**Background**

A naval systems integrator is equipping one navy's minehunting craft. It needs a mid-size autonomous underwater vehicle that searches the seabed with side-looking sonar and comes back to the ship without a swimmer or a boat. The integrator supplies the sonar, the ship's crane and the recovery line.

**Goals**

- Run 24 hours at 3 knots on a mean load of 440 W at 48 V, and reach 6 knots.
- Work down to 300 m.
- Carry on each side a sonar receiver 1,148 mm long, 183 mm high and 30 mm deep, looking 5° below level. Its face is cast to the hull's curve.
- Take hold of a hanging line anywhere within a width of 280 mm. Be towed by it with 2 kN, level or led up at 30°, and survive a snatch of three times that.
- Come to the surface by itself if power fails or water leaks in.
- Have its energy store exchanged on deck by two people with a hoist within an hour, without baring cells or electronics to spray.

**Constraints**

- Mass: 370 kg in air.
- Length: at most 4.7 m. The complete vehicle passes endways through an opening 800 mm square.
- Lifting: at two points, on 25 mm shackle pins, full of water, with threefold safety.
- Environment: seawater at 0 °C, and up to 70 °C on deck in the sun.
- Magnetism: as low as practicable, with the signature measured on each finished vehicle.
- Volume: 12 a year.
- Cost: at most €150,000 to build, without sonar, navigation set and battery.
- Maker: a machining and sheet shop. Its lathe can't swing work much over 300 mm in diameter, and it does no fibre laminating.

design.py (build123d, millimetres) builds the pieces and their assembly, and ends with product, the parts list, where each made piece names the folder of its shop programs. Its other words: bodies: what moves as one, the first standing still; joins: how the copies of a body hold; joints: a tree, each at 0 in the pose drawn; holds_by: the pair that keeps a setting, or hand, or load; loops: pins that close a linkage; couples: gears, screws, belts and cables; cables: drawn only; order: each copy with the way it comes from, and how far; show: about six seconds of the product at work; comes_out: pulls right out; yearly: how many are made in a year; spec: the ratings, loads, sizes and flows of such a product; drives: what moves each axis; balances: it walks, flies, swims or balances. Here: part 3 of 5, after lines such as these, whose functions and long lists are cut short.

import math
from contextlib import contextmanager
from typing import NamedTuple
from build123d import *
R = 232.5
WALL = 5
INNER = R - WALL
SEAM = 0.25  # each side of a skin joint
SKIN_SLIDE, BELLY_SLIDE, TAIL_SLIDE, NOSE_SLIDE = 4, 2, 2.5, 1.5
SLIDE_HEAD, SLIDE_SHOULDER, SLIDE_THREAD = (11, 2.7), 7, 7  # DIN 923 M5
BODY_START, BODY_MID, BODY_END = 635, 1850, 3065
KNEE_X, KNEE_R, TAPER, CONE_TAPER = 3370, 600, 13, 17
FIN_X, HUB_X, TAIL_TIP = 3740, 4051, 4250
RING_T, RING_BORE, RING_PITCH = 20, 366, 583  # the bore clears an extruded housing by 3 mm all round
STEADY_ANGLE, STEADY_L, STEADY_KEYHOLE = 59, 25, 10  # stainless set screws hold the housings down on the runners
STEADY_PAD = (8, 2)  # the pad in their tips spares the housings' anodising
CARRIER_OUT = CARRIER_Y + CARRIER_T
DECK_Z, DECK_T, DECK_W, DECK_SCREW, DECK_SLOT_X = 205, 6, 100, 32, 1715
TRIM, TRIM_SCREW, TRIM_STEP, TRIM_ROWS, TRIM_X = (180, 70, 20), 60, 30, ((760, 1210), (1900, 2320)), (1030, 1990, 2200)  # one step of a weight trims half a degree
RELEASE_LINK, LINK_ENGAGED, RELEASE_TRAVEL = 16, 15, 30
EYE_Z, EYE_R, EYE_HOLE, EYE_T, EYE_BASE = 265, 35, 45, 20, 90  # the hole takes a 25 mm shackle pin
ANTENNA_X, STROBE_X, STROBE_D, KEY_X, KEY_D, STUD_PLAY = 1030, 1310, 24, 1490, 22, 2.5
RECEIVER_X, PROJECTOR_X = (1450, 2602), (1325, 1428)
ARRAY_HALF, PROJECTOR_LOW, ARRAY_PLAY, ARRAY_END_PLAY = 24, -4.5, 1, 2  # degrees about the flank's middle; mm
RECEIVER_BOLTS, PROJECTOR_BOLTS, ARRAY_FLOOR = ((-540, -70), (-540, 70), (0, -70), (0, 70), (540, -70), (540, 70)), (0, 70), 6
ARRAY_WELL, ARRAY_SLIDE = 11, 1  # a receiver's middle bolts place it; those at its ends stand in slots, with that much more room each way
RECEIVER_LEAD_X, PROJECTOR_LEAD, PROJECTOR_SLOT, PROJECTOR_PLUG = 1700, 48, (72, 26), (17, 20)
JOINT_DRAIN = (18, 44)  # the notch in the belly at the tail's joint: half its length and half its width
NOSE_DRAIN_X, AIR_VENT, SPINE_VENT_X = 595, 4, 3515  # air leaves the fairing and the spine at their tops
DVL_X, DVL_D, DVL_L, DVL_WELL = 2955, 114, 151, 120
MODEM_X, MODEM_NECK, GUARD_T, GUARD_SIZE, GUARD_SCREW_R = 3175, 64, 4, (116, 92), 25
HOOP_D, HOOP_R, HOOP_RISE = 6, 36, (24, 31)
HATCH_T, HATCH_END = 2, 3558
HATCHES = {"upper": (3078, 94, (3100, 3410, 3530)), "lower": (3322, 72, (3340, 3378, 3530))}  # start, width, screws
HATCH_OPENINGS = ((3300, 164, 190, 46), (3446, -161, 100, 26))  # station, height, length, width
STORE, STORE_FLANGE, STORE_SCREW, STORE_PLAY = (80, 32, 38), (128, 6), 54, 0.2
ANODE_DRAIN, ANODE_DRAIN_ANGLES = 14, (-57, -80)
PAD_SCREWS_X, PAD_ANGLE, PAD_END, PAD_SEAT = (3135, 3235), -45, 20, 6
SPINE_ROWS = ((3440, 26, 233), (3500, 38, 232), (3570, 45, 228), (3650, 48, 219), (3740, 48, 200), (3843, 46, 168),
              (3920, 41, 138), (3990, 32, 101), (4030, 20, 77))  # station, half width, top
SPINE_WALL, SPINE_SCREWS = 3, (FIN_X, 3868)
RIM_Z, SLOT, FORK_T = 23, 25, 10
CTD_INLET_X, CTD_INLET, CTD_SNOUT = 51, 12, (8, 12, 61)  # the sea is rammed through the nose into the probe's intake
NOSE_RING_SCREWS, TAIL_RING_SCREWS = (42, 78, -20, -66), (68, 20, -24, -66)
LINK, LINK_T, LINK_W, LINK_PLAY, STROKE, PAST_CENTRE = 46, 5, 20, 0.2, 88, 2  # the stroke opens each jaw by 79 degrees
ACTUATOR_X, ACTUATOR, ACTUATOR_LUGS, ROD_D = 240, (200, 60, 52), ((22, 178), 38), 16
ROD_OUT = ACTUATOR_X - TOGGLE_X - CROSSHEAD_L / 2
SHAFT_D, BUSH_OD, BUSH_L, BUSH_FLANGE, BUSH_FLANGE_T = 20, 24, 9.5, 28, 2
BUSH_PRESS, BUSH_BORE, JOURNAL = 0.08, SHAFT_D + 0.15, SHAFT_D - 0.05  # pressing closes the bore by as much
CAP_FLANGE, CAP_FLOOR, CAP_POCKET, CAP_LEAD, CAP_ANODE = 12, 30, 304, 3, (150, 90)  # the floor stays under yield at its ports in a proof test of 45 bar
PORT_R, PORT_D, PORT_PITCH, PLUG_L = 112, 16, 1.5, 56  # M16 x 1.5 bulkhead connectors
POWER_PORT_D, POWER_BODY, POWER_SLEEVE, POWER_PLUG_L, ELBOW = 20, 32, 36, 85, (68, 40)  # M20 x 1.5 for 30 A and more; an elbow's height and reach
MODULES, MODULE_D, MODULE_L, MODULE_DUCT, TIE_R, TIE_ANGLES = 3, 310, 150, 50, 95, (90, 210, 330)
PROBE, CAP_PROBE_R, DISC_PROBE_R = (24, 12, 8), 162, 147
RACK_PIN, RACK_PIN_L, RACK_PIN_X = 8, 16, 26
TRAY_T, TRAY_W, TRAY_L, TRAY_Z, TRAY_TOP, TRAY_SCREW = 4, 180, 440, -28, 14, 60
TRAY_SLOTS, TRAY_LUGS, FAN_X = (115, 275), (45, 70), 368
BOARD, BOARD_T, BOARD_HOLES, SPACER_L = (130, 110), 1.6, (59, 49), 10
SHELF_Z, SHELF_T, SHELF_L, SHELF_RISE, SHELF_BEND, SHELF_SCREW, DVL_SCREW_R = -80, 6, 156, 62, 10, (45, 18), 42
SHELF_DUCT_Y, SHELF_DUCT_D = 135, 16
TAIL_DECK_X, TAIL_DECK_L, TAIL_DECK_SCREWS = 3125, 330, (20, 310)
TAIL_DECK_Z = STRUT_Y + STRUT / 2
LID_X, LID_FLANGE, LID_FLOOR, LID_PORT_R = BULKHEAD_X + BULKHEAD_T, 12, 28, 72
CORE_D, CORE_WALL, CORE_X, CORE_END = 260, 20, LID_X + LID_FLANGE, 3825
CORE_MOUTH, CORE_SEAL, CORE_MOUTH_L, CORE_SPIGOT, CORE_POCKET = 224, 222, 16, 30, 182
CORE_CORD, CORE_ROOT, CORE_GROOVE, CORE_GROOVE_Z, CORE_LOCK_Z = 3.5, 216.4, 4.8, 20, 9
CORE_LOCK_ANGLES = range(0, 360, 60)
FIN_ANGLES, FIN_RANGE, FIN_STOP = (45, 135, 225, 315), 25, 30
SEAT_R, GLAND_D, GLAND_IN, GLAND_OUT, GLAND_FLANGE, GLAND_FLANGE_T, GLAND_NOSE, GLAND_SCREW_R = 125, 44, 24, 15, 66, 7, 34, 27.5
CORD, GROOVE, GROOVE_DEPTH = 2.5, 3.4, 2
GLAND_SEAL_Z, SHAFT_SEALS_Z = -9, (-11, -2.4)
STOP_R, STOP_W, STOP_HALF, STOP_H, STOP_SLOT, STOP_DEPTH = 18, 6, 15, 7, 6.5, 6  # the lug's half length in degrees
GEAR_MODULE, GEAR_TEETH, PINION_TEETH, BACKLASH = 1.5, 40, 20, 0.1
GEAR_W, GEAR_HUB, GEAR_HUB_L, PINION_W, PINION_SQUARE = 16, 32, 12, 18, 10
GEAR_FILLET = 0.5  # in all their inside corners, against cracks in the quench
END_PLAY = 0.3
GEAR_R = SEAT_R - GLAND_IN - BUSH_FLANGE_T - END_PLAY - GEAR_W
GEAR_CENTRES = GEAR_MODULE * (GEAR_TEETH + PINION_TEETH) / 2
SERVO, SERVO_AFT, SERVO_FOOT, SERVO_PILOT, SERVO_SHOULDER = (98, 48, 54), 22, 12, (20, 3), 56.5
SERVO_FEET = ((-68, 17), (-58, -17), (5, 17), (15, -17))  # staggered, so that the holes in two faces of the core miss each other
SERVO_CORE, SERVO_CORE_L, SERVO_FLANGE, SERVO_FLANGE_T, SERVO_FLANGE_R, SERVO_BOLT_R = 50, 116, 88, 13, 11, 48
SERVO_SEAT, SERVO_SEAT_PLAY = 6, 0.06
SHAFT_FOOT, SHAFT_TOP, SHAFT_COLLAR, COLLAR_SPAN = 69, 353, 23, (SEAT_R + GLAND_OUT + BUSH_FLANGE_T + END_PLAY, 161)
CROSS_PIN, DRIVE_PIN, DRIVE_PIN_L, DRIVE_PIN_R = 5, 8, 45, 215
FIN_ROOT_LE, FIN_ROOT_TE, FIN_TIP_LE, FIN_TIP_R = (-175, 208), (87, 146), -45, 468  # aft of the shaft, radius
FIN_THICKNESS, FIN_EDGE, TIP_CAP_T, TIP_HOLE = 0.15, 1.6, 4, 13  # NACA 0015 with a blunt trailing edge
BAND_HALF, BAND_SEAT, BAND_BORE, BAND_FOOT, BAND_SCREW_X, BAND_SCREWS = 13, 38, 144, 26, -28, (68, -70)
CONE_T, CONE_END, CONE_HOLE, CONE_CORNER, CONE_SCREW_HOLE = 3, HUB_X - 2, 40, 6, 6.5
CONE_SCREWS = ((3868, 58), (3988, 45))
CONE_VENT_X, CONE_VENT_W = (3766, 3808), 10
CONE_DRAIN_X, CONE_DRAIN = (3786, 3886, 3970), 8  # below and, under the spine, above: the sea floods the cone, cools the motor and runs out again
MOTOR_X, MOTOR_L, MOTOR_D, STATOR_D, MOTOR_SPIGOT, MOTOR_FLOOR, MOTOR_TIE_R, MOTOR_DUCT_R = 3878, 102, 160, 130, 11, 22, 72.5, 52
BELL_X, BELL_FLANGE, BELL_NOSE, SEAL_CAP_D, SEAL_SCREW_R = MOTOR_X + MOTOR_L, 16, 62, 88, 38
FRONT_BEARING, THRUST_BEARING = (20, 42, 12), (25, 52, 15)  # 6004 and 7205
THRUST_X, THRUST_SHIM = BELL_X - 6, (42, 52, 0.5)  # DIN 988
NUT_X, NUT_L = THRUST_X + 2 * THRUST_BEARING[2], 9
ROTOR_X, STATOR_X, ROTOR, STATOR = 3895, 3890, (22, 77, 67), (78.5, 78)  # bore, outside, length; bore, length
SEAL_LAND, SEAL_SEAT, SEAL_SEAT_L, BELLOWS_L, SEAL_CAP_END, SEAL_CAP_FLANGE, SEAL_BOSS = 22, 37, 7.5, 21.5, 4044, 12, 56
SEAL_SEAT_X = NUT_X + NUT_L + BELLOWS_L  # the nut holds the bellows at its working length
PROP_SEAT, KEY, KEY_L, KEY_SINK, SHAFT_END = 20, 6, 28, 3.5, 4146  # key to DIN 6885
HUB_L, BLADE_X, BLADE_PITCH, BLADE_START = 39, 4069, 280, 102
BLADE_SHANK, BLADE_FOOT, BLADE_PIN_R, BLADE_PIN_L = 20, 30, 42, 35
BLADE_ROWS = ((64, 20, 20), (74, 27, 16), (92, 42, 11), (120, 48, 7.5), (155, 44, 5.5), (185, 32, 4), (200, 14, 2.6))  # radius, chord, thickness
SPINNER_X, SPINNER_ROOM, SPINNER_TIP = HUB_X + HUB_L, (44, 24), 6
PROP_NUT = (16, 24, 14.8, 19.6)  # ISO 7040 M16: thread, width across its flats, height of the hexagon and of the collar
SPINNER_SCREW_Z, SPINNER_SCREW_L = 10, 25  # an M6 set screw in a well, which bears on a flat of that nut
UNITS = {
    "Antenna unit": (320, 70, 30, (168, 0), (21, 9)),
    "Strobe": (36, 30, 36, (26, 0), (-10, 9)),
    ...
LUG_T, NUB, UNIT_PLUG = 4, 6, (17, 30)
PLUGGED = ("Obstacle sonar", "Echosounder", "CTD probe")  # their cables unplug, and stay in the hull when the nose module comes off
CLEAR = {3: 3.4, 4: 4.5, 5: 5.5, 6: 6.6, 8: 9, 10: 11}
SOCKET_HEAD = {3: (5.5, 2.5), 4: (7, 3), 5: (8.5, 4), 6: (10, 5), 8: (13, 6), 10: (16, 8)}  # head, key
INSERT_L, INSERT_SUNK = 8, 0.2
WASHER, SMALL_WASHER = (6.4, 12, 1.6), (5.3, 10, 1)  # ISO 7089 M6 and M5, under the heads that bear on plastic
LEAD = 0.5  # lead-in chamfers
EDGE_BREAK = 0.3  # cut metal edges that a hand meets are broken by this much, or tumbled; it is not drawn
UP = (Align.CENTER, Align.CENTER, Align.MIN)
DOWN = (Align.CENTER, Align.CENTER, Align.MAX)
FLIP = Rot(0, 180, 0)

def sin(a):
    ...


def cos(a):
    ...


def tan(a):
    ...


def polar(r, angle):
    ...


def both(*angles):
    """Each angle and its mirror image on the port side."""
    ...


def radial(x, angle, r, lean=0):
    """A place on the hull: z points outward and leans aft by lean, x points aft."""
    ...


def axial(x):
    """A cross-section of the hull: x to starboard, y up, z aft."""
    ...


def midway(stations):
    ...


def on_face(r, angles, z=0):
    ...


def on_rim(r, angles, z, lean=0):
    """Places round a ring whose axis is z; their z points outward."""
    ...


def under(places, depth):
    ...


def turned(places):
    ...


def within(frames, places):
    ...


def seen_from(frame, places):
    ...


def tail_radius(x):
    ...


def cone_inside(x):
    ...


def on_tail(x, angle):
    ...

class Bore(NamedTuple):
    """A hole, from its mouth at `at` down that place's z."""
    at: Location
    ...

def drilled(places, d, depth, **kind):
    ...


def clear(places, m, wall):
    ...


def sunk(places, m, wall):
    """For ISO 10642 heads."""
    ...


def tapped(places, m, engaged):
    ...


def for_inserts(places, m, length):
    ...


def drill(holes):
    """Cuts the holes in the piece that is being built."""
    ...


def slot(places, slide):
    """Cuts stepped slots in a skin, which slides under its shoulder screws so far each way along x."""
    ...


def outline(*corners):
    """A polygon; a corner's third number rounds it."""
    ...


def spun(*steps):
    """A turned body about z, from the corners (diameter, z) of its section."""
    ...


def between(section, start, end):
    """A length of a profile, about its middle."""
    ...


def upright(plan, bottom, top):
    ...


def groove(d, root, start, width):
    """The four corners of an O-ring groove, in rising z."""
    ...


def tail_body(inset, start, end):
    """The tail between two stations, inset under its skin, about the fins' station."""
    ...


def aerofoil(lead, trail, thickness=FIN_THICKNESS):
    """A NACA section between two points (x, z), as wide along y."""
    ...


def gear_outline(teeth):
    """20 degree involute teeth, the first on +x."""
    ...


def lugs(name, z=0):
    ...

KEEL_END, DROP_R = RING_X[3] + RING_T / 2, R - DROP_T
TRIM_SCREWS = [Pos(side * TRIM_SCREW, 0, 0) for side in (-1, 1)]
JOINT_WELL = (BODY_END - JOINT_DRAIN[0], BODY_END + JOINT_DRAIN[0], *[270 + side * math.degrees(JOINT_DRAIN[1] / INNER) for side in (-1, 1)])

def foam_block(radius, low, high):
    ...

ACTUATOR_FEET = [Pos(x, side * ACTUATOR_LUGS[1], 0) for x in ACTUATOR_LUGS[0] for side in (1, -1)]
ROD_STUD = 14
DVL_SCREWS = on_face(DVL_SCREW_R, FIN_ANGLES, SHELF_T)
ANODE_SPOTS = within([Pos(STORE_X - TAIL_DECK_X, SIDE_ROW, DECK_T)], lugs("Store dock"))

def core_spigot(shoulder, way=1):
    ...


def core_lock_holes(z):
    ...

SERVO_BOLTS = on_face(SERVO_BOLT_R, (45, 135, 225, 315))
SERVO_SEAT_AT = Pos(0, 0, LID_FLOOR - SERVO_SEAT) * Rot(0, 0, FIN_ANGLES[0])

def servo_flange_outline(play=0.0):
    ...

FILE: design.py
CORE_L, CORE_FIN_Z, CORE_FLAT = CORE_END - CORE_X, FIN_X - CORE_X, GLAND_FLANGE + 4
CORE_AT = axial(CORE_X) * Rot(0, 0, FIN_ANGLES[0])
CORE_MOUTH_SECTION = [(CORE_MOUTH + 2 * LEAD, 0), (CORE_MOUTH, LEAD), (CORE_MOUTH, CORE_MOUTH_L), (CORE_SEAL, CORE_MOUTH_L + 2), (CORE_SEAL, CORE_SPIGOT + 2),
                      (CORE_D - 2 * CORE_WALL, CORE_SPIGOT + 3)]
CORE_LOCKS = [[radial(x, a, CORE_D / 2) for a in CORE_LOCK_ANGLES] for x in (CORE_X + CORE_LOCK_Z, CORE_END - CORE_LOCK_Z)]
GLAND_SCREWS = on_face(GLAND_SCREW_R, (45, 135, 225, 315))
CORE_SEATS = on_rim(SEAT_R, (0, 90, 180, 270), CORE_FIN_Z)
CORE_HOLES = [*sunk(seen_from(CORE_AT, CORE_LOCKS[0] + CORE_LOCKS[1]), 5, CORE_WALL),
              *tapped(seen_from(CORE_AT, [radial(FIN_X, a, CORE_D / 2) for a in (90, 270)]), 6, 11)]
CORE_SEAT_HOLES = tapped(within(CORE_SEATS, GLAND_SCREWS), 5, 9)


def make_core_tube():
    """Filled with oil; it holds the four servos and their gears."""
    with BuildPart() as core:
        add(spun((CORE_D, CORE_L), (CORE_D, 0), *CORE_MOUTH_SECTION, *[(d, CORE_L - z) for d, z in reversed(CORE_MOUTH_SECTION)]))
        with Locations(*CORE_SEATS):
            Box(CORE_FLAT, 2 * CORE_FLAT, 10, align=UP, mode=Mode.SUBTRACT)
            Cylinder(GLAND_D / 2, 2 * CORE_WALL, align=DOWN, mode=Mode.SUBTRACT)
            Cone(GLAND_D / 2, GLAND_D / 2 + 1, 1, align=DOWN, mode=Mode.SUBTRACT)
        drill(CORE_HOLES + CORE_SEAT_HOLES)
    return core.part


SERVO_CORE_AT = axial(LID_X) * SERVO_SEAT_AT
SERVO_SEATS = seen_from(SERVO_CORE_AT, [radial(FIN_X - GEAR_CENTRES, a, SERVO_CORE / 2) for a in FIN_ANGLES])
SERVO_FLANGE_HOLES = clear(turned(SERVO_BOLTS), 8, SERVO_FLANGE_T)
SERVO_FACE_HOLES = [*drilled(SERVO_SEATS, SERVO_PILOT[0], SERVO_PILOT[1] + 1, flat=True), *tapped(within(SERVO_SEATS, [Pos(*foot, 0) for foot in SERVO_FEET]), 5, 8)]


def make_servo_core():
    """A servo lies on each of its four faces. All four at their peak put 720 N m into it, or 3.75 kN into a screw of its flange."""
    with BuildPart() as core:
        extrude(servo_flange_outline(SERVO_SEAT_PLAY), SERVO_FLANGE_T)
        chamfer(core.edges().group_by(Axis.Z)[0], LEAD)
        Box(SERVO_CORE, SERVO_CORE, SERVO_CORE_L, align=UP)
        drill(SERVO_FLANGE_HOLES + SERVO_FACE_HOLES)
    return core.part


def make_pinion():
    with BuildPart() as pinion:
        extrude(gear_outline(PINION_TEETH), PINION_W, dir=(0, 0, 1))
        with BuildSketch():
            RectangleRounded(PINION_SQUARE, PINION_SQUARE, GEAR_FILLET)
        extrude(amount=PINION_W, mode=Mode.SUBTRACT)
    return pinion.part


GEAR_HOLES = drilled([Pos(GEAR_HUB / 2, 0, -GEAR_HUB_L / 2) * Rot(0, 90, 0)], CROSS_PIN, GEAR_HUB + 1, reamed=True)
STOP_ARC = STOP_HALF + FIN_STOP - math.degrees((STOP_SLOT - STOP_W) / 2 / STOP_R)


def stop_outline(half, width):
    with BuildSketch() as sketch:
        SlotArc(Edge.make_three_point_arc(*[polar(STOP_R, a) for a in (-half, 0, half)]), width)
    return sketch.sketch


def make_fin_gear():
    """The gland's lug runs in its slot and stops the fin at 30 degrees."""
    with BuildPart() as gear:
        extrude(gear_outline(GEAR_TEETH), GEAR_W, dir=(0, 0, 1))
        Cylinder(GEAR_HUB / 2, GEAR_HUB_L, align=DOWN)
        fillet(gear.edges().filter_by(GeomType.CIRCLE).filter_by(lambda e: abs(e.radius - GEAR_HUB / 2) < 0.01).sort_by(Axis.Z)[-1], GEAR_FILLET)
        Hole(SHAFT_D / 2)
        chamfer(gear.edges().filter_by(GeomType.CIRCLE).filter_by(lambda e: abs(e.radius - SHAFT_D / 2) < 0.01).sort_by(Axis.Z)[-1], LEAD)
        add(upright(stop_outline(STOP_ARC, STOP_SLOT), GEAR_W - STOP_DEPTH, GEAR_W), mode=Mode.SUBTRACT)
        fillet(gear.edges().filter_by_position(Axis.Z, GEAR_W - STOP_DEPTH - 0.01, GEAR_W - STOP_DEPTH + 0.01), GEAR_FILLET)
        drill(GEAR_HOLES)
    return gear.part


GLAND_FIT, GLAND_BORE, BUSH_SEAT = GLAND_D - 0.05, SHAFT_D + 0.4, BUSH_L + 0.3
GLAND_SECTION = [(GLAND_FIT - 2 * LEAD, -GLAND_IN), (GLAND_FIT, LEAD - GLAND_IN), *groove(GLAND_FIT, GLAND_D - 2 * GROOVE_DEPTH, GLAND_SEAL_Z, GROOVE), (GLAND_FIT, 0),
                 (GLAND_FLANGE, 0), (GLAND_FLANGE, GLAND_FLANGE_T), (GLAND_NOSE, GLAND_FLANGE_T), (GLAND_NOSE, GLAND_OUT)]
GLAND_HOLES = clear(under(GLAND_SCREWS, -GLAND_FLANGE_T), 5, GLAND_FLANGE_T)


def make_fin_gland():
    """Two bushes carry the fin's shaft, with twin O-rings between them."""
    bore = [(BUSH_OD + 2 * LEAD, -GLAND_IN), (BUSH_OD, LEAD - GLAND_IN), (BUSH_OD, BUSH_SEAT - GLAND_IN), (GLAND_BORE, BUSH_SEAT - GLAND_IN),
            *[c for z in SHAFT_SEALS_Z for c in groove(GLAND_BORE, SHAFT_D + 2 * GROOVE_DEPTH, z, GROOVE)],
            (GLAND_BORE, GLAND_OUT - BUSH_SEAT), (BUSH_OD, GLAND_OUT - BUSH_SEAT), (BUSH_OD, GLAND_OUT - LEAD), (BUSH_OD + 2 * LEAD, GLAND_OUT)]
    with BuildPart() as gland:
        add(spun(*GLAND_SECTION, *reversed(bore)))
        add(upright(stop_outline(STOP_HALF, STOP_W), -GLAND_IN - STOP_H, -GLAND_IN))
        drill(GLAND_HOLES)
    return gland.part


GEAR_PIN_R = GEAR_R - GEAR_HUB_L / 2
FIN_SHAFT_SECTION = [(d, r - SHAFT_FOOT) for d, r in (
    (JOURNAL - 2, SHAFT_FOOT), (JOURNAL, SHAFT_FOOT + 2), (JOURNAL, COLLAR_SPAN[0]), (SHAFT_COLLAR, COLLAR_SPAN[0]),
    (SHAFT_COLLAR, COLLAR_SPAN[1]), (JOURNAL, COLLAR_SPAN[1]), (JOURNAL, SHAFT_TOP - 1), (JOURNAL - 2, SHAFT_TOP))]
FIN_SHAFT_HOLES = [*[Bore(Pos(JOURNAL / 2, 0, r - SHAFT_FOOT) * Rot(0, 90, 0), d, JOURNAL + 1, reamed=True) for r, d in ((GEAR_PIN_R, CROSS_PIN), (DRIVE_PIN_R, DRIVE_PIN))],
                   *tapped([Pos(0, 0, SHAFT_TOP - SHAFT_FOOT)], 6, 12)]


def make_fin_shaft():
    with BuildPart() as shaft:
        add(spun((0, 0), *FIN_SHAFT_SECTION, (0, SHAFT_TOP - SHAFT_FOOT)))
        drill(FIN_SHAFT_HOLES)
    return shaft.part


FIN_SCREW_R = SHAFT_TOP + 6.4

def make_fin():
    with BuildPart() as fin:
        loft([aerofoil(FIN_ROOT_LE, FIN_ROOT_TE), aerofoil((FIN_TIP_LE, FIN_TIP_R), (FIN_ROOT_TE[0], FIN_TIP_R))], ruled=True)
        Cylinder(SHAFT_D / 2 + 0.15, SHAFT_TOP, align=UP, mode=Mode.SUBTRACT)
        Cylinder(CLEAR[6] / 2, FIN_TIP_R, align=UP, mode=Mode.SUBTRACT)
        Box(DRIVE_PIN_L + 1, DRIVE_PIN + 0.25, DRIVE_PIN_R + DRIVE_PIN, align=UP, mode=Mode.SUBTRACT)
        with Locations((0, 0, FIN_SCREW_R)):
            Cylinder(TIP_HOLE / 2, FIN_TIP_R, align=UP, mode=Mode.SUBTRACT)
    return fin.part


def tip_cap_outline():
    with BuildSketch() as sketch:
        add(aerofoil((FIN_TIP_LE, 0), (FIN_ROOT_TE[0], 0)))
        Circle(TIP_HOLE / 2, mode=Mode.SUBTRACT)
    return sketch.sketch


def make_tip_cap():
    with BuildPart() as cap:
        extrude(tip_cap_outline(), TIP_CAP_T, dir=(0, 0, 1))
    return cap.part


# ================================================================ propeller drive
MOTOR_FIT, MOTOR_SEAL_Z = STATOR_D - 0.05, 3.5
MOTOR_TIES = on_face(MOTOR_TIE_R, (0, 90, 180, 270))
CONE_SCREW_ROWS = [[on_tail(x, b) for b in both(a, -a)] for x, a in CONE_SCREWS]
SPINE_AFT_SCREW = on_tail(SPINE_SCREWS[1], 90)


def motor_spigot(shoulder, way=1):
    steps = [(MOTOR_FIT, 0), *groove(MOTOR_FIT, STATOR_D - 2 * GROOVE_DEPTH, MOTOR_SEAL_Z, GROOVE), (MOTOR_FIT, MOTOR_SPIGOT - LEAD), (MOTOR_FIT - 2 * LEAD, MOTOR_SPIGOT)]
    return [(d, shoulder + way * z) for d, z in steps]


BULKHEAD_FACE = MOTOR_X - CORE_END
BULKHEAD_END = BULKHEAD_FACE + MOTOR_SPIGOT
MOTOR_BULKHEAD_SECTION = [*reversed(core_spigot(0, -1)), (CORE_D - 1, 0), (CORE_D - 1, (cone_inside(CORE_END) - (CORE_D - 1) / 2) / tan(CONE_TAPER)),
                          (2 * cone_inside(MOTOR_X), BULKHEAD_FACE), *motor_spigot(BULKHEAD_FACE)]
FRONT_SEAT_SECTION = [(FRONT_BEARING[1] + 2 * LEAD, BULKHEAD_END), (FRONT_BEARING[1], BULKHEAD_END - LEAD), (FRONT_BEARING[1], BULKHEAD_END - FRONT_BEARING[2] - LEAD),
                      (FRONT_BEARING[1] - 6, BULKHEAD_END - FRONT_BEARING[2] - LEAD), (FRONT_BEARING[1] - 6, BULKHEAD_FACE - MOTOR_FLOOR)]
MOTOR_BULKHEAD_HOLES = [
    *core_lock_holes(-CORE_LOCK_Z), *tapped(under(MOTOR_TIES, -BULKHEAD_FACE), 6, 12),
    *tapped(seen_from(axial(CORE_END), under([*CONE_SCREW_ROWS[0], SPINE_AFT_SCREW], CONE_T)), 5, 9),
    *drilled([Pos(0, MOTOR_DUCT_R, BULKHEAD_END)], 14, MOTOR_SPIGOT + MOTOR_FLOOR + 1),
]


def make_motor_bulkhead():
    """Closes the core, and carries the motor's front bearing and the cone."""
    with BuildPart() as bulkhead:
        add(spun((CORE_POCKET, -CORE_SPIGOT), *MOTOR_BULKHEAD_SECTION, *FRONT_SEAT_SECTION, (CORE_POCKET, BULKHEAD_FACE - MOTOR_FLOOR)))
        drill(MOTOR_BULKHEAD_HOLES)
    return bulkhead.part


MOTOR_TUBE_HOLES = clear(turned(MOTOR_TIES) + under(MOTOR_TIES, -MOTOR_L), 6, MOTOR_L / 2)


def make_motor_tube():
    with BuildPart() as tube:
        Cylinder(MOTOR_D / 2, MOTOR_L, align=UP)
        Hole(STATOR_D / 2)
        chamfer(tube.edges().filter_by(GeomType.CIRCLE).sort_by(SortBy.RADIUS)[:2], 1)
        drill(MOTOR_TUBE_HOLES)
    return tube.part


SEAL_CAP_SCREWS = on_face(SEAL_SCREW_R, (45, 135, 225, 315))
BELL_END, NOSE_FIT, NOSE_SEAL_Z = NUT_X - BELL_X - END_PLAY, BELL_NOSE - 0.05, BELL_FLANGE + 2
BELL_SECTION = [*reversed(motor_spigot(0, -1)), (2 * cone_inside(BELL_X), 0), (2 * cone_inside(BELL_X + BELL_FLANGE), BELL_FLANGE), (NOSE_FIT, BELL_FLANGE),
                *groove(NOSE_FIT, BELL_NOSE - 2 * GROOVE_DEPTH, NOSE_SEAL_Z, GROOVE), (NOSE_FIT, BELL_END - LEAD), (NOSE_FIT - 2 * LEAD, BELL_END)]
SHIM_X = THRUST_X - THRUST_SHIM[2]
BELL_BORE = [(THRUST_BEARING[1] + 2, BELL_END), (THRUST_BEARING[1], BELL_END - 1), (THRUST_BEARING[1], SHIM_X - BELL_X),
             (THRUST_BEARING[1] - 8, SHIM_X - BELL_X), (THRUST_BEARING[1] - 8, -MOTOR_SPIGOT)]
BELL_HOLES = [*clear(under(MOTOR_TIES, -BELL_FLANGE), 6, BELL_FLANGE), *tapped(under(SEAL_CAP_SCREWS, -BELL_FLANGE), 5, 8),
              *tapped(seen_from(axial(BELL_X), under(CONE_SCREW_ROWS[1], CONE_T)), 5, 9)]


def make_end_bell():
    """Carries the two matched thrust bearings, back to back; their nut stands clear of it, for a hook spanner.
    The shim under them is chosen so that the seal cap nips the outer rings by 0.02 to 0.05."""
    with BuildPart() as bell:
        add(spun(*BELL_SECTION, *BELL_BORE))
        drill(BELL_HOLES)
    return bell.part


SEAL_CAP_X = BELL_X + BELL_FLANGE
SEAL_CAP_SECTION = [(SEAL_CAP_D, 0), (SEAL_CAP_D, SEAL_CAP_FLANGE), (SEAL_BOSS, SEAL_CAP_FLANGE), (SEAL_BOSS, SEAL_CAP_END - SEAL_CAP_X)]
SEAL_CAP_BORE = [(d, x - SEAL_CAP_X) for d, x in (
    (BELL_NOSE + 1.4, SEAL_CAP_X), (BELL_NOSE, SEAL_CAP_X + 1.8), (BELL_NOSE, NUT_X), (42, NUT_X), (42, SEAL_SEAT_X - 2), (SEAL_SEAT, SEAL_SEAT_X),
    (SEAL_SEAT, SEAL_SEAT_X + SEAL_SEAT_L), (SEAL_LAND + 2, SEAL_SEAT_X + SEAL_SEAT_L), (SEAL_LAND + 2, SEAL_CAP_END))]
SEAL_CAP_HOLES = clear(under(SEAL_CAP_SCREWS, -SEAL_CAP_FLANGE), 5, SEAL_CAP_FLANGE)


def make_seal_cap():
    """Locates the thrust bearings' outer rings, and holds the face seal's seat."""
    with BuildPart() as cap:
        add(spun(*SEAL_CAP_SECTION, *reversed(SEAL_CAP_BORE)))
        drill(SEAL_CAP_HOLES)
    return cap.part


SHAFT_X = MOTOR_X + MOTOR_SPIGOT - FRONT_BEARING[2]
COLLAR_X, NUT_END, RELIEF = ROTOR_X + ROTOR[2], NUT_X + NUT_L, 4
PROP_SHAFT_SECTION = [(d, x - SHAFT_X) for d, x in (
    (FRONT_BEARING[0] - 2 * LEAD, SHAFT_X), (FRONT_BEARING[0] + 0.01, SHAFT_X + LEAD), (FRONT_BEARING[0] + 0.01, SHAFT_X + FRONT_BEARING[2]),
    (ROTOR[0] - 0.04, SHAFT_X + FRONT_BEARING[2]), (ROTOR[0] - 0.04, COLLAR_X), (31, COLLAR_X), (31, THRUST_X), (THRUST_BEARING[0] + 0.01, THRUST_X),
    (THRUST_BEARING[0] + 0.01, NUT_X - RELIEF), (22.6, NUT_X - RELIEF), (22.6, NUT_X), (THRUST_BEARING[0], NUT_X), (THRUST_BEARING[0], NUT_END - 1.5), (SEAL_LAND, NUT_END),
    (SEAL_LAND, HUB_X), (PROP_SEAT - 0.03, HUB_X), (PROP_SEAT - 0.03, SPINNER_X - RELIEF), (13, SPINNER_X - RELIEF), (13, SPINNER_X), (16, SPINNER_X),
    (16, SHAFT_END - 1.5), (13, SHAFT_END))]
KEY_SEATS = [Pos(d / 2 - KEY_SINK, 0, x - SHAFT_X) * Rot(0, 90, 0) for d, x in ((ROTOR[0], ROTOR_X + ROTOR[2] / 2), (PROP_SEAT, HUB_X + 18))]


def make_propeller_shaft():
    with BuildPart() as shaft:
        add(spun((0, 0), *PROP_SHAFT_SECTION, (0, SHAFT_END - SHAFT_X)))
        with BuildSketch(*[Plane(seat) for seat in KEY_SEATS]):
            SlotOverall(KEY_L, KEY)
        extrude(amount=KEY, mode=Mode.SUBTRACT)
    return shaft.part


BLADE_ANGLES, KEYWAY_TO = (60, 180, 300), PROP_SEAT / 2 + KEY - KEY_SINK + 0.3
HUB_SOCKET = tail_radius(BLADE_X - BLADE_SHANK / 2)
HUB_HOLES = [*drilled(on_rim(HUB_SOCKET, BLADE_ANGLES, BLADE_X - HUB_X), BLADE_SHANK, HUB_SOCKET - BLADE_FOOT, flat=True),
             *drilled(on_face(BLADE_PIN_R, BLADE_ANGLES, HUB_L), CROSS_PIN, HUB_L + 1, reamed=True)]


def make_propeller_hub():
    with BuildPart() as hub:
        Cone(tail_radius(HUB_X), tail_radius(SPINNER_X), HUB_L, align=UP)
        Hole(PROP_SEAT / 2)
        Box(KEYWAY_TO, KEY, HUB_L, align=(Align.MIN, Align.CENTER, Align.MIN), mode=Mode.SUBTRACT)
        drill(HUB_HOLES)
    return hub.part


def blade_section(r, chord, thickness):
    """Round at the shank, a cambered drop further out, set at the helix angle of its radius."""
    foil = 1 - thickness / chord
    points = [(thickness / 2 * sin(t) * (1 + 0.35 * foil * cos(t)) - 0.03 * foil * chord * sin(t) ** 2, -chord / 2 * cos(t)) for t in range(0, 360, 30)]
    helix = math.degrees(math.atan(BLADE_PITCH / (2 * math.pi * r)))
    return Pos(0, 0, r) * Rot(0, 0, -helix) * Face(Wire([Edge.make_spline(points, periodic=True, parameters=list(range(13)))]))


BLADE_HOLES = drilled([Pos(BLADE_SHANK / 2, 0, BLADE_PIN_R) * Rot(0, 90, 0)], CROSS_PIN, BLADE_SHANK + 1, reamed=True)


def blade_blank():
    with BuildPart() as blade:
        loft([blade_section(*row) for row in BLADE_ROWS])
        with Locations((0, 0, BLADE_FOOT)):
            Cylinder(BLADE_SHANK / 2 - 0.1, BLADE_ROWS[0][0] - BLADE_FOOT, align=UP)
    return blade.part


def make_blade():
    with BuildPart() as blade:
        add(blade_blank())
        drill(BLADE_HOLES)
    return blade.part


SPINNER_L, SPINNER_THREAD = TAIL_TIP - SPINNER_X, SHAFT_END - SPINNER_X + 4
SPINNER_SCREW_R = PROP_NUT[1] / 2 + SPINNER_SCREW_L
SPINNER_WELL = tail_radius(SPINNER_X + SPINNER_SCREW_Z) - SPINNER_SCREW_R
SPINNER_SCREW_SEATS = on_rim(SPINNER_SCREW_R, [-90], SPINNER_SCREW_Z)
SPINNER_HOLES = [*drilled(under(SPINNER_SCREW_SEATS, -SPINNER_WELL), CLEAR[6], SPINNER_WELL), *tapped(SPINNER_SCREW_SEATS, 6, SPINNER_SCREW_R - SPINNER_ROOM[0] / 2)]


def make_spinner():
    """Screwed home on the shaft's end, over the locknut, and turned back until its set screw meets the nut's next flat.
    That screw keeps it on when the propeller runs astern, and is slackened before the spinner comes off."""
    with BuildPart() as spinner:
        add(spun((0, SPINNER_L), (2 * tail_radius(TAIL_TIP), SPINNER_L, SPINNER_TIP), (2 * tail_radius(SPINNER_X), 0), (SPINNER_ROOM[0], 0), SPINNER_ROOM, (0, SPINNER_ROOM[1])))
        drill(tapped([Pos(0, 0, SPINNER_ROOM[1]) * FLIP], 16, SHAFT_END - SPINNER_X - SPINNER_ROOM[1]))
        drill(SPINNER_HOLES)
    return spinner.part


# ================================================================ tail skin
TAIL_AT = Pos(FIN_X, 0, 0)
SHELL_END = FIN_X - BAND_HALF - TAIL_SLIDE
TAIL_NOTCH_R = 40
TAIL_NOTCHES = ((BODY_END - 20, BODY_END + EYE_BASE / 2 + 4, EYE_T / 2 + 2, 1), (MODEM_X - MODEM_NECK / 2 - 3, MODEM_X + MODEM_NECK / 2 + 3, MODEM_NECK / 2 + 2, 1),
                (BODY_END - 2 * TAIL_NOTCH_R, JOINT_WELL[1], JOINT_DRAIN[1], -1))  # from, to, depth, in the top (1) or bottom (-1) edge


def tail_shell_screws(side):
    return [on_tail(BODY_END + RING_T / 2, both(a)[side < 0]) for a in TAIL_RING_SCREWS]


def tail_shell_slots(side):
    return [on_tail(FIN_X + BAND_SCREW_X, both(a)[side < 0]) for a in BAND_SCREWS]


def pad_screws(side):
    return [on_tail(x, both(PAD_ANGLE)[side < 0]) for x in PAD_SCREWS_X]


def hatch_screws(kind, angle):
    return [on_tail(x, angle) for x in HATCHES[kind][2]]


def tail_shell_holes(side):
    hatches = [p for kind, a in (("upper", FIN_ANGLES[0]), ("lower", -FIN_ANGLES[0])) for p in hatch_screws(kind, both(a)[side < 0])]
    drains = [on_tail(TAIL_DECK_X + p.position.X, both(a)[side < 0]) for p, a in zip(ANODE_SPOTS, ANODE_DRAIN_ANGLES)]  # they also wet the anodes, and show their wear
    return [*sunk(seen_from(TAIL_AT, tail_shell_screws(side) + pad_screws(side)), 5, WALL), *drilled(seen_from(TAIL_AT, hatches), 5, WALL + 1),
            *drilled(seen_from(TAIL_AT, drains), ANODE_DRAIN, WALL + 1)]


def notch_path(start, end, edge):
    """Where the centre of the saw runs that notches the shell's edge: (x, z) at both ends."""
    z = R + 14
    run_out = math.sqrt(TAIL_NOTCH_R ** 2 - (z - INNER + 3) ** 2)
    return (min(start + run_out, (start + end) / 2 - 1) - FIN_X, edge * z), (max(end - run_out, (start + end) / 2 + 1) - FIN_X, edge * z)


def make_starboard_tail_shell():
    with BuildPart() as shell:
        add(tail_body(0, BODY_END + SEAM, FIN_X))
        add(tail_body(WALL, BODY_END - 10, FIN_X), mode=Mode.SUBTRACT)
        split(bisect_by=Plane.YZ.offset(SHELL_END - FIN_X), keep=Keep.BOTTOM)
        split(bisect_by=Plane.XZ.offset(-SEAM), keep=Keep.BOTTOM)
        for x, z, length, width in HATCH_OPENINGS:
            with BuildSketch(Plane.XZ):
                with Locations((x - FIN_X, z)):
                    SlotOverall(length, width)
            extrude(amount=-R, mode=Mode.SUBTRACT)
        for start, end, depth, edge in TAIL_NOTCHES:
            (a, z), (b, _) = notch_path(start, end, edge)
            with BuildSketch(Plane.XZ):
                with Locations(((a + b) / 2, z)):
                    SlotCenterToCenter(b - a, 2 * TAIL_NOTCH_R)
            extrude(amount=-depth, mode=Mode.SUBTRACT)
        drill(tail_shell_holes(1))
        slot(seen_from(TAIL_AT, tail_shell_slots(1)), TAIL_SLIDE)
    return shell.part


def make_port_tail_shell():
    with BuildPart() as shell:
        add(mirror(make_starboard_tail_shell(), Plane.XZ, mode=Mode.PRIVATE))
    return shell.part


PAD_AT = midway(PAD_SCREWS_X)


def make_shell_pad():
    """Props a tail shell against the lower deck, where the cradle bears."""
    section = foam_block(INNER, (TAIL_DECK_Z - PAD_SEAT, -R), (R, -TAIL_DECK_Z - DECK_T))
    with BuildPart() as pad:
        add(between(section, PAD_SCREWS_X[0] - PAD_END, PAD_SCREWS_X[1] + PAD_END))
        drill(for_inserts(seen_from(PAD_AT, under(pad_screws(1), WALL)), 5, INSERT_L + 2))
    return pad.part


def hatch_holes(kind):
    return clear(seen_from(TAIL_AT, under(hatch_screws(kind, 90), -HATCH_T)), 4, HATCH_T)


def hatch(kind):
    start, width, _ = HATCHES[kind]
    with BuildPart() as cover:
        add(tail_body(-HATCH_T, BODY_END, SHELL_END))
        add(tail_body(0, BODY_END - 10, FIN_X), mode=Mode.SUBTRACT)
        with Locations(((start + HATCH_END) / 2 - FIN_X, 0, 0)):
            Box(HATCH_END - start, width, 2 * R, align=UP, mode=Mode.INTERSECT)
        drill(hatch_holes(kind))
    return cover.part


def make_upper_hatch():
    return hatch("upper")


def make_lower_hatch():
    return hatch("lower")


BAND_INSERTS = under(tail_shell_slots(1) + tail_shell_slots(-1), WALL)
BAND_SCREW_R, SPINE_FLOOR = 152.4, 4.4


def make_fin_band():
    """Seats the tail shells and the cone; it stands on the core with four feet."""
    def fore(x):
        return x, tail_radius(FIN_X + x) - WALL / cos(TAPER)

    section = [fore(-BAND_SEAT), fore(-BAND_HALF), *[(x, tail_radius(FIN_X + x)) for x in (-BAND_HALF, 0, BAND_HALF)],
               *[(x, cone_inside(FIN_X + x)) for x in (BAND_HALF, BAND_SEAT)], (BAND_SEAT, BAND_BORE), (-BAND_HALF, BAND_BORE), (-BAND_SEAT, fore(-BAND_SEAT)[1] - 12)]
    with BuildPart() as band:
        revolve(outline(*section), Axis.X)
        with Locations(*[radial(0, a, CORE_D / 2 - 2) for a in (0, 90, 180, 270)]):
            Box(BAND_FOOT - 2, BAND_FOOT, BAND_BORE - CORE_D / 2 + 5, align=UP)
        Cylinder(CORE_D / 2 + 0.2, 4 * BAND_SEAT, rotation=(0, 90, 0), mode=Mode.SUBTRACT)
        drill([*drilled([radial(0, a, R) for a in FIN_ANGLES], SHAFT_COLLAR + 1.5, R - SEAT_R), *clear([radial(0, a, R) for a in (90, 270)], 6, R - SEAT_R),
               *drilled([radial(0, 270, R)], WASHER[1] + 1, R - BAND_SCREW_R), *for_inserts(seen_from(TAIL_AT, BAND_INSERTS), 5, INSERT_L + 2)])
    return band.part


CONE_AT = axial(CONE_END - CONE_T) * FLIP
CONE_START = FIN_X + BAND_HALF + 2 * SEAM
CONE_L = CONE_END - CONE_T - CONE_START
CONE_HOLES = [*drilled(seen_from(CONE_AT, [*CONE_SCREW_ROWS[0], *CONE_SCREW_ROWS[1], SPINE_AFT_SCREW]), CONE_SCREW_HOLE, CONE_T + 1),
              *drilled(seen_from(CONE_AT, [on_tail(x, a) for x in CONE_DRAIN_X for a in (90, 270)]), CONE_DRAIN, CONE_T + 1, sink=CONE_DRAIN + 2 * EDGE_BREAK)]
CONE_VENT_R, CONE_VENT_Z = tail_radius(CONE_VENT_X[1]) + CONE_VENT_W / 2, CONE_END - CONE_T - CONE_VENT_X[0]


def make_tail_cone():
    rim = cone_inside(CONE_START)
    with BuildPart() as cone:
        add(spun((CONE_HOLE, 0), (2 * cone_inside(CONE_END - CONE_T), 0, CONE_CORNER), (2 * rim, CONE_L),
                 (2 * (rim + CONE_T * cos(CONE_TAPER)), CONE_L - CONE_T * sin(CONE_TAPER)), (2 * tail_radius(CONE_END), -CONE_T, CONE_CORNER + CONE_T), (CONE_HOLE, -CONE_T)))
        with BuildSketch():
            with PolarLocations(CONE_VENT_R + 20, 2):
                SlotCenterToCenter(40, CONE_VENT_W)
        extrude(amount=CONE_VENT_Z, mode=Mode.SUBTRACT)
        drill(CONE_HOLES)
    return cone.part


SPINE_SEATS = [radial(FIN_X, 90, tail_radius(FIN_X) + SPINE_FLOOR), SPINE_AFT_SCREW * Pos(0, 0, 2 * SPINE_FLOOR)]


def spine_body(inset):
    sections = []
    for x, half, top in SPINE_ROWS[1:-1] if inset else SPINE_ROWS:
        middle = math.sqrt(tail_radius(x) ** 2 - half ** 2) - 5
        sections.append(Plane.YZ.offset(x - FIN_X) * Pos(0, middle) * Face(Wire([Edge.make_spline(
            [((half - inset) * sin(t), -(top - middle - inset) * cos(t)) for t in range(0, 360, 30)], periodic=True, parameters=list(range(13)))])))
    return Solid.make_loft([s.outer_wire() for s in sections])


def make_spine():
    """Covers the top seam of the tail shells."""
    seats = seen_from(TAIL_AT, SPINE_SEATS)
    with BuildPart() as room:
        add(spine_body(SPINE_WALL))
        with Locations(*seats):
            Cylinder(WASHER[1] / 2 + 4, 120, mode=Mode.SUBTRACT)
    with BuildPart() as spine:
        add(spine_body(0))
        add(room.part, mode=Mode.SUBTRACT)
        add(tail_body(0, KNEE_X, HUB_X), mode=Mode.SUBTRACT)
        with Locations(*seats):
            Cylinder(WASHER[1] / 2 + 0.5, 60, align=UP, mode=Mode.SUBTRACT)
        drill([*clear(seats[:1], 6, 2 * SPINE_FLOOR), *clear(seats[1:], 5, 3 * SPINE_FLOOR), *drilled([Pos(SPINE_VENT_X - FIN_X, 0, R)], AIR_VENT, 3 * SPINE_WALL)])
    return spine.part


GUARD_Z = R + 0.5
GUARD_SCREWS = on_face(GUARD_SCREW_R, (45, 225), GUARD_T)
TRANSDUCER_D, MODEM_NECK_TOP = 30, GUARD_Z - TAIL_DECK_Z - DECK_T


def guard_outline():
    with BuildSketch() as sketch:
        RectangleRounded(*GUARD_SIZE, 42)
        Circle(TRANSDUCER_D / 2 + 1, mode=Mode.SUBTRACT)
        with PolarLocations(HOOP_R, 4):
            Circle(HOOP_D / 2 + 0.1, mode=Mode.SUBTRACT)
        with PolarLocations(GUARD_SCREW_R, 2, 45):
            Circle(CLEAR[4] / 2, mode=Mode.SUBTRACT)
    return sketch.sketch


def make_guard_plate():
    with BuildPart() as plate:
        extrude(guard_outline(), GUARD_T)
    return plate.part


def hoop(rise):
    with BuildPart() as rod:
        with BuildLine(Plane.XZ):
            Line((HOOP_R, 0), (HOOP_R, rise))
            CenterArc((0, rise), HOOP_R, 0, 180)
            Line((-HOOP_R, rise), (-HOOP_R, 0))
        with BuildSketch():
            with Locations((HOOP_R, 0)):
                Circle(HOOP_D / 2)
        sweep()
    return rod.part


def make_inner_hoop():
    return hoop(HOOP_RISE[0])


def make_outer_hoop():
    return hoop(HOOP_RISE[1])


# ================================================================ bought parts
def with_socket(body, top, key, depth):
    with BuildPart() as screw:
        add(body)
        with BuildSketch(Plane.XY.offset(top)):
            RegularPolygon(key / 2, 6, major_radius=False)
        extrude(amount=-depth, mode=Mode.SUBTRACT)
    return screw.part


def make_screw(standard, m, length):
    head, key = SOCKET_HEAD[m]
    shank = [(m, 0.6 - length), (m - 1.2, -length), (0, -length)]
    if standard == "ISO4762":
        return with_socket(spun((0, m), (0.9 * head, m), (head, 0.9 * m), (head, 0), (m, 0), *shank), m, key, 0.55 * m)
    if standard == "ISO7380":
        return with_socket(spun((0, 0.55 * m), (0.9 * m, 0.55 * m), (1.7 * m, 0.25 * m), (1.9 * m, 0.08 * m), (1.9 * m, 0), (m, 0), *shank), 0.55 * m, 0.6 * m, 0.4 * m)
    return with_socket(spun((0, 0), (2.24 * m, 0), (m, -0.62 * m), *shank), 0, 0.6 * m, 0.44 * m)


def make_steady_screw():
    pad, end = STEADY_PAD[0], STEADY_PAD[1] - STEADY_L
    return with_socket(spun((0, 0), (10, 0), (10, end + 0.6), (8.8, end), (pad, end), (pad, -STEADY_L), (0, -STEADY_L)), 0, 5, 6)


def make_spinner_screw():
    return with_socket(spun((0, 0), (6, 0), (6, 1 - SPINNER_SCREW_L), (4, -SPINNER_SCREW_L), (0, -SPINNER_SCREW_L)), 0, 3, 3.5)


def make_ring(bore, outside, height, z=0):
    """Washers, inserts, seal rings and the rings of bearings."""
    return spun((bore, z), (outside, z), (outside, z + height), (bore, z + height))


def make_dowel(d, length):
    return spun((0, 0), (d - 1, 0), (d, 0.5), (d, length - 0.5), (d - 1, length), (0, length))


def make_slide_screw(shoulder):
    """DIN 923, with its origin on the seat of its shoulder."""
    head, top = SLIDE_HEAD[0], shoulder + SLIDE_HEAD[1]
    with BuildPart() as screw:
        add(spun((0, -SLIDE_THREAD), (5, -SLIDE_THREAD), (5, 0), (SLIDE_SHOULDER, 0), (SLIDE_SHOULDER, shoulder), (head, shoulder), (head, top, 0.7), (0, top)))
        with Locations((0, 0, top)):
            Box(head, 1.2, 1.3, align=DOWN, mode=Mode.SUBTRACT)
    return screw.part


THUMB_SCREW_L, EYE_BOLT_L = 16, 13


def make_thumb_screw():
    return spun((0, -THUMB_SCREW_L), (5, -THUMB_SCREW_L), (5, 0), (10, 0), (10, 7.5), (20, 7.5), (20, 11.5, 0.5), (0, 11.5))


def make_eye_bolt():
    with BuildPart() as bolt:
        add(spun((0, -EYE_BOLT_L), (8, -EYE_BOLT_L), (8, 0), (20, 0), (20, 4), (16, 6), (0, 6)))
        with Locations(Pos(0, 0, 18.5) * Rot(90, 0, 0)):
            Torus(14, 4)
    return bolt.part


def make_rod(d, length):
    return spun((0, -length), (d, -length), (d, 0), (0, 0))


def make_o_ring(bore, cord):
    with BuildPart() as ring:
        Torus((bore + cord) / 2, cord / 2)
    return ring.part


def hexagon(across, bottom, top):
    with BuildSketch() as sketch:
        RegularPolygon(across / 2, 6, major_radius=False)
    return upright(sketch.sketch, bottom, top)


def make_locknut(m, across, height, collar):
    with BuildPart() as nut:
        add(hexagon(across, 0, height))
        Cylinder(0.45 * across, collar, align=UP)
        Hole(m / 2)
    return nut.part


def make_bearing_nut():
    with BuildPart() as nut:
        add(spun((25, 0), (32, 0), (38, 1.5), (38, NUT_L), (25, NUT_L)))
        with PolarLocations(19, 4, 45):
            Box(4, 5, 20, mode=Mode.SUBTRACT)
    return nut.part


def make_key():
    with BuildPart() as key:
        with BuildSketch():
            SlotOverall(KEY_L, KEY)
        extrude(amount=KEY)
    return key.part


def make_spacer():
    with BuildPart() as spacer:
        add(hexagon(5.5, 0, SPACER_L))
        Cylinder(1.5, TRAY_T, align=DOWN)
        with Locations((0, 0, SPACER_L)):
            Cylinder(1.5, 7, align=DOWN, mode=Mode.SUBTRACT)
    return spacer.part


STEM_L, PLUG_HEAD = CAP_FLOOR + 1, 10
LINK_FOOT = Pos(0, 0, DECK_Z - math.sqrt(DROP_R ** 2 - (RELEASE_LINK / 2) ** 2)) * FLIP


def make_port_plug():
    with BuildPart() as plug:
        add(hexagon(22, 0, PLUG_HEAD))
        Cylinder(PORT_D / 2, STEM_L, align=DOWN)
    return plug.part


def make_connector():
    """The bulkhead socket with its keyed plug and locking sleeve."""
    with BuildPart() as connector:
        add(make_port_plug())
        add(spun((0, PLUG_HEAD), (17, PLUG_HEAD), (17, 20), (21, 20), (21, 40), (18, 40), (14, PLUG_L), (0, PLUG_L)))
    return connector.part


def power_socket():
    """The bulkhead socket of a power connector, up to the end of its plug's locking sleeve."""
    with BuildPart() as socket:
        add(hexagon(POWER_BODY, 0, 12))
        add(spun((0, -STEM_L), (POWER_PORT_D, -STEM_L), (POWER_PORT_D, 12), (POWER_BODY - 2, 12), (POWER_BODY - 2, 24), (POWER_SLEEVE, 24), (POWER_SLEEVE, 50), (0, 50)))
    return socket.part


def make_power_connector():
    with BuildPart() as connector:
        add(power_socket())
        add(spun((0, 50), (POWER_BODY, 50), (POWER_BODY, 62), (22, 68), (20, POWER_PLUG_L), (0, POWER_PLUG_L)))
    return connector.part


def make_elbow_connector():
    with BuildPart() as connector:
        add(power_socket())
        add(spun((0, 50), (POWER_BODY, 50), (POWER_BODY, POWER_PLUG_L - 2, 6), (0, POWER_PLUG_L - 2)))
        with Locations(Pos(0, 0, ELBOW[0]) * Rot(90, 0, 0)):
            Cone(12, 10, ELBOW[1], align=UP)
    return connector.part


def make_hose_union():
    with BuildPart() as union:
        add(make_port_plug())
        Cylinder(5, 2 * PLUG_HEAD, align=UP)
        Hole(2.5)
    return union.part


def unit_plug():
    """A wet-mate socket with its keyed plug, along x."""
    d, length = UNIT_PLUG
    return spun((0, -1), (d, -1), (d, length - 10), (d - 6, length), (0, length)).moved(Rot(0, 90, 0))


STORE_MOUTH = Pos(0, UNITS["Store dock"][1] / 2, HATCH_OPENINGS[0][1] - TAIL_DECK_Z - DECK_T) * Rot(-90, 0, 0)
STORE_SCREWS = [Pos(side * STORE_SCREW, 0, 0) for side in (1, -1)]


def make_data_store():
    """It plugs into its dock through the port upper hatch, and is drawn out by its two captive thumb screws."""
    with BuildPart() as store:
        Box(*STORE, align=DOWN)
        chamfer(store.edges().group_by(Axis.Z)[0], 2)
        with BuildSketch():
            SlotOverall(STORE_FLANGE[0], STORE[1] + 2)
        extrude(amount=STORE_FLANGE[1])
        drill(clear(under(STORE_SCREWS, -STORE_FLANGE[1]), 5, STORE_FLANGE[1]))
    return store.part

def make_unit(name):
    """A bought unit on its two lugs, with its cable gland and what else shows on it."""
    length, width, height, (x, y), gland = UNITS[name]
    on_tray = (x, y) == TRAY_LUGS or name == "Fan"
    with BuildPart() as unit:
        if name in ("Pinger", "Compensator", "CTD probe"):
            with Locations((0, 0, height / 2)):
                Cylinder(width / 2, length, rotation=(0, 90, 0))
            Box(length, width * 0.6, height / 4, align=UP)
        elif name == "Modem":
            neck = MODEM_NECK_TOP
            add(spun((0, 0), (width, 0), (width, height), (MODEM_NECK, height), (MODEM_NECK, neck), (TRANSDUCER_D, neck), (TRANSDUCER_D, neck + 46, 14), (0, neck + 46)))
            drill(tapped(under(GUARD_SCREWS, GUARD_T - neck), 4, 6))
        else:
            with BuildSketch():
                RectangleRounded(length, width, min(width / 6, 8))
            extrude(amount=height)
            chamfer(unit.edges().group_by(Axis.Z)[-1], 2)
        with BuildSketch():
            with Locations(*([(x, y / 2), (-x, -y / 2)] if y else [(x / 2, 0), (-x / 2, 0)])):
                SlotCenterToCenter(y or x, 14, rotation=90 if y else 0)
        extrude(amount=LUG_T)
        drill(clear(lugs(name, LUG_T), 4 if on_tray else 5, LUG_T))
        if name in PLUGGED:
            add(Pos(length / 2, *gland) * unit_plug())
        elif gland:
            with Locations((length / 2, *gland)):
                Cylinder(8 if name == "Charge socket" else 4, 2 * NUB, rotation=(0, 90, 0))
        if name == "Antenna unit":  # satellite positioning, wireless LAN and satellite link
            for along, d, top in ((-100, 64, 72), (10, 24, 104), (105, 64, 76)):
                add(Pos(along, 0, 0) * spun((0, 0), (d, 0), (d, top, d / 3), (0, top)))
        if name == "Charge socket":  # its enabling plug looks at the hatch
            add(Pos(0, 0, 30) * Rot(90, 0, 0) * spun((0, 0), (21, 0), (21, 48, 3), (0, 48)))
        if name == "Store dock":
            with Locations(STORE_MOUTH):
                Box(STORE[0] + 2 * STORE_PLAY, STORE[1] + 2 * STORE_PLAY, STORE[2] + STORE_PLAY, align=DOWN, mode=Mode.SUBTRACT)
            drill(tapped(within([STORE_MOUTH], STORE_SCREWS), 5, THUMB_SCREW_L - STORE_FLANGE[1]))
        if name == "CTD probe":  # its pump draws the sea in at the snout, and sends it out below, to the nose's drain
            bore, outside, _ = CTD_SNOUT
            add([Pos(-length / 2, 0, height / 2) * Rot(0, -90, 0) * make_ring(*CTD_SNOUT), Pos(length / 4, 0, height - 2) * make_ring(bore, outside, 10)])
            drill(drilled([Pos(-length / 2, 0, height / 2) * Rot(0, -90, 0)], bore, 0.75 * length + bore) + drilled([Pos(length / 4, 0, height)], bore, height / 2))
        if name == "Rack plug":  # its guide pins find the socket before the contacts meet
            add([Pos(side * RACK_PIN_X, 0, height) * spun((0, 0), (RACK_PIN, 0), (RACK_PIN, RACK_PIN_L - 6), (2, RACK_PIN_L), (0, RACK_PIN_L)) for side in (1, -1)])
        if name == "Rack socket":
            drill(drilled([Pos(side * RACK_PIN_X, 0, height) for side in (1, -1)], RACK_PIN + 0.4, RACK_PIN_L + 2, sink=RACK_PIN + 4))
        if name == "Weight release":
            drill(drilled([FLIP], RELEASE_LINK + 0.2, LINK_ENGAGED))
        if name == "Fan":
            with BuildSketch(Plane.YZ.shift_origin((0, 0, height / 2)).offset(-length / 2)):
                Circle(width / 2 - 3)
                Circle(width / 5, mode=Mode.SUBTRACT)
                with PolarLocations(width / 4, 4, 45):
                    Rectangle(width / 2, 3, mode=Mode.SUBTRACT)
            extrude(amount=length, mode=Mode.SUBTRACT)
        if name in ("Strobe", "Key switch"):
            d, top = (STROBE_D, 76) if name == "Strobe" else (KEY_D, 41)
            add(spun((0, 0), (d, 0), (d, top, d / 3), (0, top)))
    return unit.part


def make_release_link():
    """The release's jaws grip it; it is screwed to the drop weight, and falls with it."""
    foot = LINK_FOOT.position.Z
    with BuildPart() as link:
        add(spun((0, foot), (RELEASE_LINK, foot), (RELEASE_LINK, LINK_ENGAGED - 2), (RELEASE_LINK - 4, LINK_ENGAGED), (0, LINK_ENGAGED)))
        drill(tapped([LINK_FOOT], 8, 16))
    return link.part


def sonar_array(length, low, bolts):
    """Potted ceramic: a flat back on the carrier, and a face that is flush with the skin."""
    edges = [INNER * sin(a) + side * ARRAY_PLAY for a, side in ((low, 1), (ARRAY_HALF, -1))]
    with BuildPart() as array:
        with Locations((0, 0, -CARRIER_OUT)):
            Cylinder(R, length - 2 * ARRAY_END_PLAY, rotation=(0, 90, 0))
        with Locations((0, sum(edges) / 2, 0)):
            Box(length, edges[1] - edges[0], R, align=UP, mode=Mode.INTERSECT)
        for width, floor in ((ARRAY_WELL, ARRAY_FLOOR), (CLEAR[6], 0)):
            with BuildSketch(Plane.XY.offset(floor)):
                for x, y in bolts:
                    with Locations((x, y)):
                        SlotCenterToCenter(2 * ARRAY_SLIDE, width) if x else Circle(width / 2)
            extrude(amount=R, mode=Mode.SUBTRACT)
    return array.part


def make_receiver():
    return sonar_array(RECEIVER_X[1] - RECEIVER_X[0], -ARRAY_HALF, RECEIVER_BOLTS)


def make_projector():
    """Its cable unplugs at an elbow on its back, and stays in the hull."""
    with BuildPart() as projector:
        add(sonar_array(PROJECTOR_X[1] - PROJECTOR_X[0], PROJECTOR_LOW, [(0, v) for v in PROJECTOR_BOLTS]))
        with Locations((0, PROJECTOR_LEAD, 0)):
            Cylinder(PROJECTOR_PLUG[0] / 2, PROJECTOR_PLUG[1], align=DOWN)
    return projector.part


def make_doppler_log():
    with BuildPart() as log:
        add(spun((0, 0), (DVL_D, 0), (DVL_D, 15 - DVL_L), (32, -DVL_L), (0, -DVL_L)))
        with Locations(*[Rot(0, 0, a) * Pos(36, 0, 7.5 - DVL_L) * Rot(0, 160, 0) for a in FIN_ANGLES]):
            Cylinder(18, 4)
        drill(tapped(under(DVL_SCREWS, SHELF_T), 6, 11))
    return log.part


def make_battery_module():
    """Its case is insulated, and so are its bores for the tie rods; the current leaves by a lead."""
    with BuildPart() as module:
        add(spun((MODULE_DUCT, 0), (MODULE_D, 0), (MODULE_D, 12), (MODULE_D - 8, 12), (MODULE_D - 8, MODULE_L - 12), (MODULE_D, MODULE_L - 12), (MODULE_D, MODULE_L), (MODULE_DUCT, MODULE_L)))
        drill(clear(on_face(TIE_R, TIE_ANGLES, MODULE_L), 8, MODULE_L))
    return module.part


def make_grommet():
    """It is pushed in until its barb springs out under the shelf."""
    return spun((8, -4), (SHELF_DUCT_D - 2, -4), (SHELF_DUCT_D + 1.6, 0), (SHELF_DUCT_D, 0), (SHELF_DUCT_D, SHELF_T), (22, SHELF_T), (22, SHELF_T + 2), (8, SHELF_T + 2))


def make_leak_probe():
    with BuildPart() as probe:
        Box(*PROBE, align=UP)
    return probe.part


def make_trim_weight():
    with BuildPart() as weight:
        Box(*TRIM, align=DOWN)
        drill(tapped(TRIM_SCREWS, 6, 10))
    return weight.part


def make_anode():
    return spun((CLEAR[5], 0), (44, 0), (40, 16), (11, 16), (11, LUG_T), (CLEAR[5], LUG_T))


PISTON_X, PISTON_L = 10, 8


def make_pincer_actuator():
    length, width, height = ACTUATOR
    with BuildPart() as case:
        with Locations((0, 0, -SLOT / 2)):
            Box(length, width, height, align=(Align.MIN, Align.CENTER, Align.MIN))
        fillet(case.edges().filter_by(Axis.X).group_by(Axis.Z)[-1], 20)
        with Locations(*[(x, 0, -SLOT / 2) for x in ACTUATOR_LUGS[0]]):
            Box(14, 2 * ACTUATOR_LUGS[1] + 14, LUG_T, align=UP)
        add(Pos(length, 0, (height - SLOT) / 2) * unit_plug())
        end = PISTON_X + PISTON_L + STROKE
        add(Rot(0, 90, 0) * spun((0, -1), (ROD_D + 0.1, -1), (ROD_D + 0.1, PISTON_X), (ROD_D + 5, PISTON_X), (ROD_D + 5, end), (0, end)), mode=Mode.SUBTRACT)
        drill(clear(under(ACTUATOR_FEET, SLOT / 2 - LUG_T), 5, LUG_T))
    return case.part


def make_pincer_rod():
    """Drawn in, with its piston on the end stop."""
    tip, neck, end = -ROD_OUT, PISTON_X + STROKE, PISTON_X + STROKE + PISTON_L
    return spun((0, tip - ROD_STUD), (8, tip - ROD_STUD), (8, tip), (ROD_D, tip), (ROD_D, neck), (ROD_D + 4.9, neck), (ROD_D + 4.9, end), (0, end))
